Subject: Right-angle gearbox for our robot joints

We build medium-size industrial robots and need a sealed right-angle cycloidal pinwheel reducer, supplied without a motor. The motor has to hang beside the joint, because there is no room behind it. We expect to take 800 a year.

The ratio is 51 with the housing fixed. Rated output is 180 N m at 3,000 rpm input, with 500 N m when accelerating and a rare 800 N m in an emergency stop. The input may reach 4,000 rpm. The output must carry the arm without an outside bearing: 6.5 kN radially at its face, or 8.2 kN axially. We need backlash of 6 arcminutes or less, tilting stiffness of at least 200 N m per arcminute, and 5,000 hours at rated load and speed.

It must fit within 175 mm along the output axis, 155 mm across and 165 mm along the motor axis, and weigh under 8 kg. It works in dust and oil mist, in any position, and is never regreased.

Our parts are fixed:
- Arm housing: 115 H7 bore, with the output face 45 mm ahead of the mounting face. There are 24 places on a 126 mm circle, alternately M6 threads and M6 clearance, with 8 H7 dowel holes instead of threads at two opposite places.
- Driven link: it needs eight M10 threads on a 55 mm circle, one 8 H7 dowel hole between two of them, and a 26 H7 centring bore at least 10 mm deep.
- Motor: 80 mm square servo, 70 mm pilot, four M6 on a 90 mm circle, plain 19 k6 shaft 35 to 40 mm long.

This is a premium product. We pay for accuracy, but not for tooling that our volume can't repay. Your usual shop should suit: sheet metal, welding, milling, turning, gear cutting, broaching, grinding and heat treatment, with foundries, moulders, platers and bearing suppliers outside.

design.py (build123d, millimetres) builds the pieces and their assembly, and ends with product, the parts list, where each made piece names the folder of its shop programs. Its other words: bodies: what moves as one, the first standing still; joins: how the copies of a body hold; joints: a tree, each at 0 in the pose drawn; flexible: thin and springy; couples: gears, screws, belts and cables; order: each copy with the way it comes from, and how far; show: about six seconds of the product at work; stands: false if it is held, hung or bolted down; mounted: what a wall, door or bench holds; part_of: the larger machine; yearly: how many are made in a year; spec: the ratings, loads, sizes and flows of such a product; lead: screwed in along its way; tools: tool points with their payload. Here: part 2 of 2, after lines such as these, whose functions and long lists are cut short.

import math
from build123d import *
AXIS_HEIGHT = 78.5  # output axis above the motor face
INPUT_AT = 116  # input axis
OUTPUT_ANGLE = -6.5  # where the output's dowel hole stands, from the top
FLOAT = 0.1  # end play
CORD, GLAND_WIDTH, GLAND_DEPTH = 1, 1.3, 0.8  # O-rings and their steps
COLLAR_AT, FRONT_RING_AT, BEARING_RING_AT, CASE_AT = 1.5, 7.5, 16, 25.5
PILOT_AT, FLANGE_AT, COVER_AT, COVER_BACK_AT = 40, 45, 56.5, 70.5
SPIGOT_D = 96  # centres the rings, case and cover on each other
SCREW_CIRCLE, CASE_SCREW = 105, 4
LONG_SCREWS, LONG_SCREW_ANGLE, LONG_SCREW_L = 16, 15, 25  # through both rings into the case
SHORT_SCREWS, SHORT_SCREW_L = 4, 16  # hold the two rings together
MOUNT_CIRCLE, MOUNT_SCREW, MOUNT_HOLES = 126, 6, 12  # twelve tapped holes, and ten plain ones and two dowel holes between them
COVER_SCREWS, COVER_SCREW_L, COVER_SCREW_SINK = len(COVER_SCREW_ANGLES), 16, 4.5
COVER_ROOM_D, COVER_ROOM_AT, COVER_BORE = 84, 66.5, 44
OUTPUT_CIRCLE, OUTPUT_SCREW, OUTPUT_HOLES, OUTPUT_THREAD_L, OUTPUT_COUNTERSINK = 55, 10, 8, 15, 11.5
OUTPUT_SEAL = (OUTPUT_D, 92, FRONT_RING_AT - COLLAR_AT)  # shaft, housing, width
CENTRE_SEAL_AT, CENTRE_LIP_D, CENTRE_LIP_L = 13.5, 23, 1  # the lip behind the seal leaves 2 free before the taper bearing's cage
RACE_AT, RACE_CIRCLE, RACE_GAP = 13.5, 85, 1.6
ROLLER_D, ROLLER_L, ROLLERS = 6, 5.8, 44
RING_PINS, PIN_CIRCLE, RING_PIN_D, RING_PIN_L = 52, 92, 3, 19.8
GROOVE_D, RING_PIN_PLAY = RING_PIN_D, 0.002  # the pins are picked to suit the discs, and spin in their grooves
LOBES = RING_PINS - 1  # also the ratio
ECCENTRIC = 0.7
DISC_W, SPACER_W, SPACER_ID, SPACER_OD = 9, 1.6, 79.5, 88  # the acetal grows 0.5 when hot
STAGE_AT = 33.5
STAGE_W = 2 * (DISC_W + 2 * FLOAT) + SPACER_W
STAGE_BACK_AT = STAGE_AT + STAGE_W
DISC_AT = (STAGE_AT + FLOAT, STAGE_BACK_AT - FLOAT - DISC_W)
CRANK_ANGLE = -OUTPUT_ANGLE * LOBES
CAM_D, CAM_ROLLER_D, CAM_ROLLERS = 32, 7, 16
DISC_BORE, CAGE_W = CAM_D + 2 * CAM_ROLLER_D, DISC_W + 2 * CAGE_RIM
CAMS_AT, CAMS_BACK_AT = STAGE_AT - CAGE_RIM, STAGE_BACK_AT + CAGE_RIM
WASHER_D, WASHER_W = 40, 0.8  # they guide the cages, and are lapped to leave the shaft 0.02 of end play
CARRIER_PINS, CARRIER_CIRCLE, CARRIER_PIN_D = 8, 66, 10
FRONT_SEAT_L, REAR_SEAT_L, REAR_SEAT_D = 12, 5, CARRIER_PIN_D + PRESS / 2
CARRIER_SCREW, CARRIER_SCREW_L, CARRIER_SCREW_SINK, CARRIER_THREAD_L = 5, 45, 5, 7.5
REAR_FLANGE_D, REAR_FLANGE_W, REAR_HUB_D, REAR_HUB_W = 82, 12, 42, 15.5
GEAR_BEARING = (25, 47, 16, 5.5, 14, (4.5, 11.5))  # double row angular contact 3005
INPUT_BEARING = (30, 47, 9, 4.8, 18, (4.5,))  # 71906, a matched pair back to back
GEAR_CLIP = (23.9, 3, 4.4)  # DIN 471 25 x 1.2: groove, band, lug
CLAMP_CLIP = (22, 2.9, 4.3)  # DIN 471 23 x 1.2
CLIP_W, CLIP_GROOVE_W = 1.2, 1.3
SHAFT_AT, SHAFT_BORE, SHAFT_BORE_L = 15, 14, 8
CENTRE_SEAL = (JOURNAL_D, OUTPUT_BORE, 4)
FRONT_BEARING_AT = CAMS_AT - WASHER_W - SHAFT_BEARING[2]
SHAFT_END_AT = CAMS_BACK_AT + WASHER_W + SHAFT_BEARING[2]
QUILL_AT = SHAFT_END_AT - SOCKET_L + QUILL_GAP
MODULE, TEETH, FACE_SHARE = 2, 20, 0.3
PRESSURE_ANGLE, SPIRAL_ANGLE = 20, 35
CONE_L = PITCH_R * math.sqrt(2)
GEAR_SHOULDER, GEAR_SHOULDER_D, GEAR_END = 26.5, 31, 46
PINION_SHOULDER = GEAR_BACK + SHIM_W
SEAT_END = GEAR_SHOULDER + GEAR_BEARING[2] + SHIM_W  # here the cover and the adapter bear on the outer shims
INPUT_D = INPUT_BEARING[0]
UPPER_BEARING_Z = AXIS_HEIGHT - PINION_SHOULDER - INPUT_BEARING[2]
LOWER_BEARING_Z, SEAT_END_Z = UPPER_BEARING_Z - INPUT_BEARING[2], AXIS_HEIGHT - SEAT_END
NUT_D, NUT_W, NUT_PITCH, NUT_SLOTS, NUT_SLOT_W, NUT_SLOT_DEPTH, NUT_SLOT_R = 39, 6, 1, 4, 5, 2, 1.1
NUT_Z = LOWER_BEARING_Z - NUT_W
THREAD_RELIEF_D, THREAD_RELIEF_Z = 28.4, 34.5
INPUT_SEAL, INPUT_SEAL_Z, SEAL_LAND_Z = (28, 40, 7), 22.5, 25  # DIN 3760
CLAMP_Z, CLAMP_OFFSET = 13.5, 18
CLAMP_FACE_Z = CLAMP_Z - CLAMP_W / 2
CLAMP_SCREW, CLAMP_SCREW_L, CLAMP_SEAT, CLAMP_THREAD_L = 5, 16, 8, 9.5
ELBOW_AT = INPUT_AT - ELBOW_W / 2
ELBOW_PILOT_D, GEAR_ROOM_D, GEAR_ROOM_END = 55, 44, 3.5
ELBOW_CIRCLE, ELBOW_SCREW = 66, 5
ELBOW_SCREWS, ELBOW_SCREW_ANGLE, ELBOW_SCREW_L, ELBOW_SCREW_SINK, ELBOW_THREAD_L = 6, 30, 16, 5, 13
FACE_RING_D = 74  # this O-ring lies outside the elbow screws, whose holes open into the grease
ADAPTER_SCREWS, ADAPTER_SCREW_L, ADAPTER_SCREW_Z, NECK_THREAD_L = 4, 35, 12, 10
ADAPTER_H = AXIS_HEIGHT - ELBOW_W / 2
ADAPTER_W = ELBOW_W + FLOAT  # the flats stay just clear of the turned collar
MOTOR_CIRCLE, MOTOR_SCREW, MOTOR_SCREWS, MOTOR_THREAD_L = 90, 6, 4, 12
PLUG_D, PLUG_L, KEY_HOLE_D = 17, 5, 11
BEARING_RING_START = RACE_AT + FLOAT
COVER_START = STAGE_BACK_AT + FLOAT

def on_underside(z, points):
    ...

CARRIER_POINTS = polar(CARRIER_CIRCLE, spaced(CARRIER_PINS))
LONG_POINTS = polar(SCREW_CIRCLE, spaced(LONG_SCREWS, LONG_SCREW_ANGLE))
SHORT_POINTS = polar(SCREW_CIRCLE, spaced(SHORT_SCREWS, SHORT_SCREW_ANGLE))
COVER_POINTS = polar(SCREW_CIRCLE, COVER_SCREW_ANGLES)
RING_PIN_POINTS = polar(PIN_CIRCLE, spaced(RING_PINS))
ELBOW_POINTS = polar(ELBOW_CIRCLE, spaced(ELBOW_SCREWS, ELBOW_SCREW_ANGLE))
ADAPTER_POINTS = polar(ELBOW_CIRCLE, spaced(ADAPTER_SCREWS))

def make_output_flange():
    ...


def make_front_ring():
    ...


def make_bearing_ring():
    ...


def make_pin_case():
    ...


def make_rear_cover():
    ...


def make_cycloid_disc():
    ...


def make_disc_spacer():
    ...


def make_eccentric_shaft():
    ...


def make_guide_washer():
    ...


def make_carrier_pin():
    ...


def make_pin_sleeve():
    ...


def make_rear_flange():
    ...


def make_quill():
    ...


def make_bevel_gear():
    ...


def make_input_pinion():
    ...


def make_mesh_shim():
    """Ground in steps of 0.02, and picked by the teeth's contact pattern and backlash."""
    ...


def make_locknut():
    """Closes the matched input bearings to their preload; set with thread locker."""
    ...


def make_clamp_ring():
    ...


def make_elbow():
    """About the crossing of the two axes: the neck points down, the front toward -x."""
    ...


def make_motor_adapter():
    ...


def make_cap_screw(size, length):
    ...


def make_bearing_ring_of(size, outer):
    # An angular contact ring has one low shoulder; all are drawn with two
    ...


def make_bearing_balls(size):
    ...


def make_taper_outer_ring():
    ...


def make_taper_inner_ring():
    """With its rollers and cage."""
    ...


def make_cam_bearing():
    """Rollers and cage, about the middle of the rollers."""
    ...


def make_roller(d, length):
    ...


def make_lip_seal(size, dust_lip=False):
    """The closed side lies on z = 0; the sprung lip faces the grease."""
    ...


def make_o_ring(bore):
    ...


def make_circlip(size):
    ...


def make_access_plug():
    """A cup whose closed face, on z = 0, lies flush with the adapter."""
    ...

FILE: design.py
# ---- Places
def along(at, angle=0, point=(0, 0), reverse=False):
    """On the output axis, with z pointing back from the output face and x up; turned by angle, then moved out to point."""
    axis = Plane((at - INPUT_AT, 0, AXIS_HEIGHT), x_dir=(0, 0, 1), z_dir=(1, 0, 0)).location
    return axis * Rot(0, 0, angle) * Pos(*point) * Rot(180 * reverse, 0, 0)


def disc_place(k):
    return along(DISC_AT[k], CRANK_ANGLE + 180 * k, (ECCENTRIC, 0)) * Rot(0, 0, OUTPUT_ANGLE - CRANK_ANGLE)


def roller_place(k):
    return along(RACE_AT, k * 360 / ROLLERS, (RACE_CIRCLE / 2, 0)) * Rot(0, 45 if k % 2 else -45, 0)


PINION_ANGLE = 180 / TEETH - CRANK_ANGLE  # a tooth faces a space
SHAFT_BEARING_PLACES = [along(FRONT_BEARING_AT), along(SHAFT_END_AT, reverse=True)]
GEAR_BEARING_PLACE = along(INPUT_AT - GEAR_SHOULDER - GEAR_BEARING[2])
INPUT_BEARING_PLACES = [Pos(0, 0, UPPER_BEARING_Z), Pos(0, 0, UPPER_BEARING_Z) * Rot(180, 0, 0)]
SHIM_PLACES = [along(INPUT_AT - GEAR_SHOULDER), along(INPUT_AT - SEAT_END), Pos(0, 0, AXIS_HEIGHT - PINION_SHOULDER), Pos(0, 0, SEAT_END_Z)]

if __name__ == "__main__":
    disc, sleeve, carrier_pin, guide_washer, shim = make_cycloid_disc(), make_pin_sleeve(), make_carrier_pin(), make_guide_washer(), make_mesh_shim()
    ring_pin, cross_roller, cam_bearing = make_roller(RING_PIN_D - RING_PIN_PLAY, RING_PIN_L), make_roller(ROLLER_D, ROLLER_L), make_cam_bearing()
    long_screw, short_screw = make_cap_screw(CASE_SCREW, LONG_SCREW_L), make_cap_screw(CASE_SCREW, SHORT_SCREW_L)
    cover_screw, carrier_screw = make_cap_screw(CASE_SCREW, COVER_SCREW_L), make_cap_screw(CARRIER_SCREW, CARRIER_SCREW_L)
    elbow_screw, adapter_screw = make_cap_screw(ELBOW_SCREW, ELBOW_SCREW_L), make_cap_screw(ELBOW_SCREW, ADAPTER_SCREW_L)
    case_o_ring = make_o_ring(SPIGOT_D)
    shaft_outer, shaft_inner = make_taper_outer_ring(), make_taper_inner_ring()
    input_outer, input_inner, input_balls = make_bearing_ring_of(INPUT_BEARING, True), make_bearing_ring_of(INPUT_BEARING, False), make_bearing_balls(INPUT_BEARING)
    assembly = Compound(children=[
        along(CASE_AT) * make_pin_case(),  # Pin case-1
        along(BEARING_RING_START) * make_bearing_ring(),  # Bearing ring-1
        along(COLLAR_AT) * make_front_ring(),  # Front ring-1
        along(COVER_START) * make_rear_cover(),  # Rear cover-1
        Pos(0, 0, AXIS_HEIGHT) * make_elbow(),  # Elbow-1
        Location() * make_motor_adapter(),  # Motor adapter-1
        along(0, OUTPUT_ANGLE) * make_output_flange(),  # Output flange-1
        along(STAGE_BACK_AT, OUTPUT_ANGLE) * make_rear_flange(),  # Rear flange-1
        *[along(STAGE_AT - FRONT_SEAT_L, OUTPUT_ANGLE, p) * carrier_pin for p in CARRIER_POINTS],  # Carrier pin
        *[along(STAGE_AT + (k * STAGE_W + FLOAT) / 2, OUTPUT_ANGLE, p) * sleeve for k in (0, 1) for p in CARRIER_POINTS],  # Pin sleeve
        *[along(STAGE_BACK_AT + REAR_FLANGE_W - CARRIER_SCREW_SINK, OUTPUT_ANGLE, p) * carrier_screw for p in CARRIER_POINTS],  # Carrier screw
        *[roller_place(k) * cross_roller for k in range(ROLLERS)],  # Crossed roller
        *[along(STAGE_AT + STAGE_W / 2, 0, p) * ring_pin for p in RING_PIN_POINTS],  # Ring pin
        *[disc_place(k) * disc for k in (0, 1)],  # Cycloid disc
        *[disc_place(k) * Pos(0, 0, DISC_W / 2) * cam_bearing for k in (0, 1)],  # Cam bearing
        along(STAGE_AT + (STAGE_W - SPACER_W) / 2) * make_disc_spacer(),  # Disc spacer-1
        along(SHAFT_AT, CRANK_ANGLE) * make_eccentric_shaft(),  # Eccentric shaft-1
        *[along(at) * guide_washer for at in (CAMS_AT - WASHER_W, CAMS_BACK_AT)],  # Guide washer
        *[place * shaft_outer for place in SHAFT_BEARING_PLACES],  # Shaft bearing outer ring
        *[place * shaft_inner for place in SHAFT_BEARING_PLACES],  # Shaft bearing inner ring
        along(QUILL_AT, CRANK_ANGLE) * make_quill(),  # Quill-1
        *[place * shim for place in SHIM_PLACES],  # Mesh shim
        along(INPUT_AT, CRANK_ANGLE) * make_bevel_gear(),  # Bevel gear-1
        GEAR_BEARING_PLACE * make_bearing_ring_of(GEAR_BEARING, True),  # Gear bearing outer ring-1
        GEAR_BEARING_PLACE * make_bearing_ring_of(GEAR_BEARING, False),  # Gear bearing inner ring-1
        GEAR_BEARING_PLACE * make_bearing_balls(GEAR_BEARING),  # Gear bearing balls-1
        GEAR_BEARING_PLACE * Pos(0, 0, -CLIP_W) * make_circlip(GEAR_CLIP),  # Gear circlip-1
        Pos(0, 0, AXIS_HEIGHT) * Rot(0, 0, PINION_ANGLE) * make_input_pinion(),  # Input pinion-1
        *[place * input_outer for place in INPUT_BEARING_PLACES],  # Input bearing outer ring
        *[place * input_inner for place in INPUT_BEARING_PLACES],  # Input bearing inner ring
        *[place * input_balls for place in INPUT_BEARING_PLACES],  # Input bearing balls
        Pos(0, 0, NUT_Z) * make_locknut(),  # Locknut-1
        Pos(0, 0, CLAMP_FACE_Z) * make_clamp_ring(),  # Clamp ring-1
        Pos(0, 0, CLAMP_FACE_Z - CLIP_W) * make_circlip(CLAMP_CLIP),  # Clamp circlip-1
        Pos(-CLAMP_OFFSET, -CLAMP_SEAT, CLAMP_Z) * Rot(90, 0, 0) * make_cap_screw(CLAMP_SCREW, CLAMP_SCREW_L),  # Clamp screw-1
        Pos(-CLAMP_OFFSET, -ADAPTER_W / 2, CLAMP_Z) * Rot(-90, 0, 0) * make_access_plug(),  # Access plug-1
        along(COLLAR_AT) * make_lip_seal(OUTPUT_SEAL, dust_lip=True),  # Output seal-1
        along(CENTRE_SEAL_AT) * make_lip_seal(CENTRE_SEAL),  # Centre seal-1
        Pos(0, 0, INPUT_SEAL_Z) * make_lip_seal(INPUT_SEAL),  # Input seal-1
        *[along(at) * case_o_ring for at in (BEARING_RING_AT - GLAND_DEPTH / 2, CASE_AT + GLAND_DEPTH / 2, COVER_AT - GLAND_DEPTH / 2)],  # Case O-ring
        along(ELBOW_AT + GLAND_DEPTH / 2) * make_o_ring(FACE_RING_D),  # Elbow O-ring-1
        Pos(0, 0, ADAPTER_H - GLAND_DEPTH / 2) * make_o_ring(ELBOW_PILOT_D),  # Neck O-ring-1
        *[along(FRONT_RING_AT, 0, p, True) * long_screw for p in LONG_POINTS],  # Case screw
        *[along(FRONT_RING_AT, 0, p, True) * short_screw for p in SHORT_POINTS],  # Ring screw
        *[along(COVER_BACK_AT - COVER_SCREW_SINK, 0, p) * cover_screw for p in COVER_POINTS],  # Cover screw
        *[along(COVER_ROOM_AT + ELBOW_SCREW_SINK, 0, p, True) * elbow_screw for p in ELBOW_POINTS],  # Elbow screw
        *[place * adapter_screw for place in on_underside(ADAPTER_SCREW_Z, ADAPTER_POINTS)],  # Adapter screw
    ])


# ---- The product
def copies(name, last, first=1):
    return [f"{name}-{k}" for k in range(first, last + 1)]


def bearing(name, k):
    return [f"{name} bearing {part}-{k}" for part in ("outer ring", "inner ring", "balls")]


def bearing_pieces(name, bought, grams):
    shares = {"outer ring": 0.48, "inner ring": 0.34, "balls": 0.18}
    return {f"{name} bearing {part}": {"bought": bought, "material": "bearing steel", "finish": "ground steel", "grams": round(grams * share)} for part, share in shares.items()}


def screw(size, length):
    return {"bought": f"ISO4762 M{size}x{length}", "finish": "blackened steel"}  # class 12.9, set with thread locker


def seal(size, form, rubber, grams):
    return {"bought": "rotary shaft seal {} x {} x {:g}, type {}, {}".format(*size, form, rubber), "material": f"rubber {rubber}", "finish": "black rubber", "grams": grams}


def made(folder, material, finish="bright steel", **more):
    return {"folder": folder, "material": material, "finish": finish, **more}


def put(names, way=None, travel=60):
    return {"put": [names] if isinstance(names, str) else names, **({"from": way, "travel": travel} if way else {})}


def roller_way(k):
    """A roller drops in along the open flank of the race."""
    turn = math.radians(k * 360 / ROLLERS)
    return [-1, -math.sin(turn), math.cos(turn)]


def on_axis(place):
    return [round(v, 4) for v in place.position]


FRONT, BACK, BELOW, ABOVE = [-1, 0, 0], [1, 0, 0], [0, 0, -1], [0, 0, 1]
ALLOY, CASE_STEEL, BEARING_STEEL, ALUMINIUM = "alloy steel 42CrMo4", "case-hardening steel 16MnCr5", "bearing steel 100Cr6", "aluminium 6061-T6"
TAPER_BEARING = {"bought": "taper roller bearing 32904, 20 x 37 x 12, 13.2 kN", "material": "bearing steel", "finish": "ground steel"}
PINION_LEAD = 2 * math.pi * CONE_L * (1 - FACE_SHARE / 2) / math.tan(math.radians(SPIRAL_ANGLE))  # it twists into mesh, along its teeth
NUT_THREAD = {"d": INPUT_D, "pitch": NUT_PITCH}

# No motor, brake, encoder or cable belongs to the reducer: they come with the customer's servo.
product = {
    "name": "Right-angle cycloidal pinwheel reducer, ratio 51",
    "yearly": 800,
    "part_of": "robot joint",
    "stands": False,
    "mounted": ["Pin case-1"],
    "pieces": {
        "Pin case": made("pin_case", ALLOY),
        "Bearing ring": made("bearing_ring", BEARING_STEEL),
        "Front ring": made("front_ring", BEARING_STEEL),
        "Rear cover": made("rear_cover", "steel C45"),
        "Elbow": made("elbow", ALUMINIUM, "anodised aluminium"),
        "Motor adapter": made("motor_adapter", ALUMINIUM, "aluminium"),  # anodised clear
        "Output flange": made("output_flange", BEARING_STEEL),
        "Rear flange": made("rear_flange", ALLOY),
        "Carrier pin": made("carrier_pin", CASE_STEEL, "ground steel"),
        "Pin sleeve": made("pin_sleeve", BEARING_STEEL, "ground steel"),
        "Cycloid disc": made("cycloid_disc", BEARING_STEEL, "ground steel"),
        "Disc spacer": made("disc_spacer", "acetal (POM)", "white plastic"),
        "Eccentric shaft": made("eccentric_shaft", CASE_STEEL, "ground steel"),
        "Guide washer": made("guide_washer", "phosphor bronze", "bronze"),
        "Bevel gear": made("bevel_gear", CASE_STEEL),
        "Quill": made("quill", ALLOY),
        "Input pinion": made("input_pinion", CASE_STEEL, threads=[{"male": True, **NUT_THREAD, "from": [0, 0, NUT_Z - AXIS_HEIGHT], "to": [0, 0, THREAD_RELIEF_Z - AXIS_HEIGHT]}]),
        "Mesh shim": made("mesh_shim", "steel C45"),
        "Locknut": made("locknut", "steel C45", threads=[{"male": False, **NUT_THREAD, "from": [0, 0, 0], "to": [0, 0, NUT_W]}]),
        "Clamp ring": made("clamp_ring", ALLOY),
        "Crossed roller": {"bought": f"cylindrical bearing roller {ROLLER_D} x {ROLLER_L}, hardened and ground", "material": BEARING_STEEL, "finish": "ground steel", "grams": 1.3},
        "Ring pin": {"bought": f"needle roller DIN 5402 {RING_PIN_D} x {RING_PIN_L}, hardened and ground", "material": BEARING_STEEL, "finish": "ground steel", "grams": 1.1},
        "Cam bearing": {  # a reducer crank size, outside ISO 3030
            "bought": f"roller and cage assembly {CAM_D} x {DISC_BORE} x {CAGE_W:g}, {CAM_ROLLERS} rollers {CAM_ROLLER_D} x {DISC_W}, 33 kN", "material": BEARING_STEEL, "finish": "ground steel", "grams": 53},
        "Shaft bearing outer ring": {**TAPER_BEARING, "grams": 18},
        "Shaft bearing inner ring": {**TAPER_BEARING, "grams": 36},
        **bearing_pieces("Gear", "double row angular contact ball bearing 3005, 25 x 47 x 16, 14 kN", 115),
        **bearing_pieces("Input", "angular contact ball bearing 71906, matched for light preload, 30 x 47 x 9, 7.8 kN", 48),
        "Clamp circlip": {"bought": "shaft circlip DIN 471 23 x 1.2, groove 22 x 1.3", "material": "spring steel", "finish": "blackened spring steel", "flexible": True, "grams": 1.6},
        "Gear circlip": {"bought": "shaft circlip DIN 471 25 x 1.2, groove 23.9 x 1.3", "material": "spring steel", "finish": "blackened spring steel", "flexible": True, "grams": 1.9},
        "Access plug": {"bought": f"flush blanking plug {PLUG_D} mm, NBR", "material": "rubber NBR", "finish": "black rubber", "grams": 1},
        "Output seal": seal(OUTPUT_SEAL, "AS", "NBR", 18),  # a slim reducer size, outside DIN 3760
        "Centre seal": seal(CENTRE_SEAL, "A", "FKM", 2),
        "Input seal": seal(INPUT_SEAL, "A", "FKM", 10),
        "Case O-ring": {"bought": f"ORING {SPIGOT_D}x{CORD}", "material": "rubber NBR"},
        "Elbow O-ring": {"bought": f"ORING {FACE_RING_D}x{CORD}", "material": "rubber NBR"},
        "Neck O-ring": {"bought": f"ORING {ELBOW_PILOT_D}x{CORD}", "material": "rubber NBR"},
        "Case screw": screw(CASE_SCREW, LONG_SCREW_L),
        "Ring screw": screw(CASE_SCREW, SHORT_SCREW_L),
        "Cover screw": screw(CASE_SCREW, COVER_SCREW_L),
        "Carrier screw": screw(CARRIER_SCREW, CARRIER_SCREW_L),
        "Elbow screw": screw(ELBOW_SCREW, ELBOW_SCREW_L),
        "Adapter screw": screw(ELBOW_SCREW, ADAPTER_SCREW_L),
        "Clamp screw": screw(CLAMP_SCREW, CLAMP_SCREW_L),
    },
    # Ring pins, rollers, sleeves, balls and the disc spacer roll or spin freely; the sleeves and the gear bearing's balls are listed with the body that they stay in, and the rest are left to the case
    "bodies": {
        "case": ["Pin case-1"],
        "input": ["Input pinion-1", *copies("Input bearing inner ring", 2), "Locknut-1", "Clamp ring-1", "Clamp screw-1", "Clamp circlip-1"],
        "eccentric shaft": [
            "Eccentric shaft-1", *copies("Guide washer", 2), *copies("Shaft bearing inner ring", 2),
            "Quill-1", "Bevel gear-1", "Gear bearing inner ring-1", "Gear bearing balls-1", "Gear circlip-1"],
        "front disc": ["Cycloid disc-1", "Cam bearing-1"],
        "rear disc": ["Cycloid disc-2", "Cam bearing-2"],
        "output": [
            "Output flange-1", "Rear flange-1", *copies("Carrier pin", CARRIER_PINS), *copies("Pin sleeve", 2 * CARRIER_PINS), *copies("Carrier screw", CARRIER_PINS),
            *copies("Shaft bearing outer ring", 2), "Centre seal-1"],
    },
    "joins": [
        *[[pin, flange, "press"] for pin in copies("Carrier pin", CARRIER_PINS) for flange in ("Output flange-1", "Rear flange-1")],
        ["Output seal-1", "Front ring-1", "press"],
        ["Centre seal-1", "Output flange-1", "press"],
        ["Input seal-1", "Motor adapter-1", "press"],
        ["Access plug-1", "Motor adapter-1", "press"],
        *[[ring, "Eccentric shaft-1", "press"] for ring in copies("Shaft bearing inner ring", 2)],
        ["Shaft bearing outer ring-1", "Output flange-1", "press"],
        ["Shaft bearing outer ring-2", "Rear flange-1", "press"],
        ["Gear bearing inner ring-1", "Bevel gear-1", "press"],
        *[[ring, "Input pinion-1", "press"] for ring in copies("Input bearing inner ring", 2)],
        ["Clamp ring-1", "Input pinion-1", "clamp"],  # the ring closes the slit hub on the motor's shaft, which is left out
    ],
    "joints": [
        {"name": "input", "type": "hinge", "on": "case", "moves": "input", "at": [0, 0, UPPER_BEARING_Z], "axis": ABOVE},
        {"name": "output", "type": "hinge", "on": "case", "moves": "output", "at": on_axis(along(RACE_AT)), "axis": BACK},
        {"name": "eccentric shaft", "type": "hinge", "on": "case", "moves": "eccentric shaft", "at": on_axis(GEAR_BEARING_PLACE), "axis": BACK},
        {"name": "front disc", "type": "hinge", "on": "eccentric shaft", "moves": "front disc", "at": on_axis(disc_place(0) * Pos(0, 0, DISC_W / 2)), "axis": BACK},
        {"name": "rear disc", "type": "hinge", "on": "eccentric shaft", "moves": "rear disc", "at": on_axis(disc_place(1) * Pos(0, 0, DISC_W / 2)), "axis": BACK},
    ],
    "couples": [
        {"follows": "eccentric shaft", "drive": "input", "ratio": -1, "between": ["Bevel gear-1", "Input pinion-1"]},
        # Each disc bears on all the ring pins in turn; one of them is named
        {"follows": "front disc", "drive": "eccentric shaft", "ratio": -RING_PINS / LOBES, "between": ["Cycloid disc-1", "Ring pin-1"]},
        {"follows": "rear disc", "drive": "eccentric shaft", "ratio": -RING_PINS / LOBES, "between": ["Cycloid disc-2", "Ring pin-27"]},
        # Both discs drive the output, through all sixteen sleeves; one pair is named
        {"follows": "output", "drive": "front disc", "ratio": 1 / RING_PINS, "between": ["Pin sleeve-1", "Cycloid disc-1"]},
    ],
    "order": [
        {"group": "output flange", "steps": [
            put("Output flange-1"), put("Shaft bearing outer ring-1", BACK), put(copies("Carrier pin", CARRIER_PINS), BACK)]},
        put("Bearing ring-1"),
        put("@output flange", FRONT),
        *[put(roller, roller_way(k), 20) for k, roller in enumerate(copies("Crossed roller", ROLLERS))],
        put("Case O-ring-1", FRONT),
        put("Front ring-1", FRONT),
        put(copies("Ring screw", SHORT_SCREWS), FRONT),
        put("Output seal-1", FRONT),
        put("Cycloid disc-1", BACK),  # its small timing hole next to the output's dowel hole
        put(copies("Pin sleeve", CARRIER_PINS), BACK),
        {"group": "shaft", "steps": [
            put("Eccentric shaft-1"), put("Cam bearing-1", FRONT), put("Guide washer-1", FRONT), put("Shaft bearing inner ring-1", FRONT),
            put("Cam bearing-2", BACK), put("Guide washer-2", BACK), put("Shaft bearing inner ring-2", BACK)]},
        put("@shaft", BACK),
        put("Disc spacer-1", BACK),
        put("Cycloid disc-2", BACK),
        put(copies("Pin sleeve", 2 * CARRIER_PINS, CARRIER_PINS + 1), BACK),
        {"group": "rear flange", "steps": [put("Rear flange-1"), put("Shaft bearing outer ring-2", FRONT)]},
        put("@rear flange", BACK),
        put(copies("Carrier screw", CARRIER_PINS), BACK, 80),
        put("Centre seal-1", FRONT),
        put("Case O-ring-2", BACK),
        put("Pin case-1", BACK),
        put(copies("Case screw", LONG_SCREWS), FRONT),
        put(copies("Ring pin", RING_PINS), BACK),  # each slides in between its groove and the lobes, which keep it upright
        put("Quill-1", BACK),
        {"group": "gear", "steps": [put("Bevel gear-1"), put(bearing("Gear", 1), FRONT), put("Gear circlip-1", FRONT)]},
        {"group": "input shaft", "steps": [put("Input pinion-1"), put(bearing("Input", 1), BELOW), put(bearing("Input", 2), BELOW), put("Locknut-1", BELOW)]},
        {"group": "adapter", "steps": [put("Motor adapter-1"), put("Input seal-1", ABOVE), put("Neck O-ring-1", ABOVE)]},
        {"group": "angle stage", "steps": [  # shimmed and roll-tested on the bench; both gears slide out by hand for another shim
            put("Elbow-1"), put("Mesh shim-1", FRONT), put("@gear", FRONT), put("Mesh shim-2", FRONT), put("Elbow O-ring-1", FRONT),
            put("Rear cover-1", FRONT), put(copies("Elbow screw", ELBOW_SCREWS), FRONT), put("Case O-ring-3", FRONT),
            put("Mesh shim-3", BELOW),  # then 20 g of grease on the teeth, which is not drawn
            {"put": ["@input shaft"], "path": [[0, 0, -8], [0, 0, -60]], "lead": PINION_LEAD, "at": [0, 0, 0]},
            put("Mesh shim-4", BELOW), put("@adapter", BELOW), put(copies("Adapter screw", ADAPTER_SCREWS), BELOW),
            put("Clamp ring-1", BELOW), put("Clamp circlip-1", BELOW), put("Clamp screw-1", [0, -1, 0]), put("Access plug-1", [0, -1, 0])]},
        put("@angle stage", BACK, 80),  # after 40 g of grease in the cycloid stage, which is not drawn
        put(copies("Cover screw", COVER_SCREWS), BACK, 110),
    ],
    "show": [
        {"move": {"input": 90 * LOBES}, "seconds": 3, "steady": True},
        {"move": {"input": 0}, "seconds": 3, "steady": True},
    ],
    "tools": [{"on": "Output flange-1", "at": on_axis(along(0))}],
    "spec": {
        "grams": 6800,
        "mates": [["Output flange-1", f"PCD {OUTPUT_CIRCLE}"], ["Pin case-1", f"PCD {MOUNT_CIRCLE}"], ["Motor adapter-1", f"PCD {MOTOR_CIRCLE}"]],
        "loads": [
            {"joint": "output", "newton_metres": 500},  # when accelerating; 180 rated
            {"on": "Output flange-1", "newtons": 6500, "way": BELOW, "at": on_axis(along(0))},
            {"on": "Output flange-1", "newtons": 8200, "way": BACK, "at": on_axis(along(0))}],
    },
}
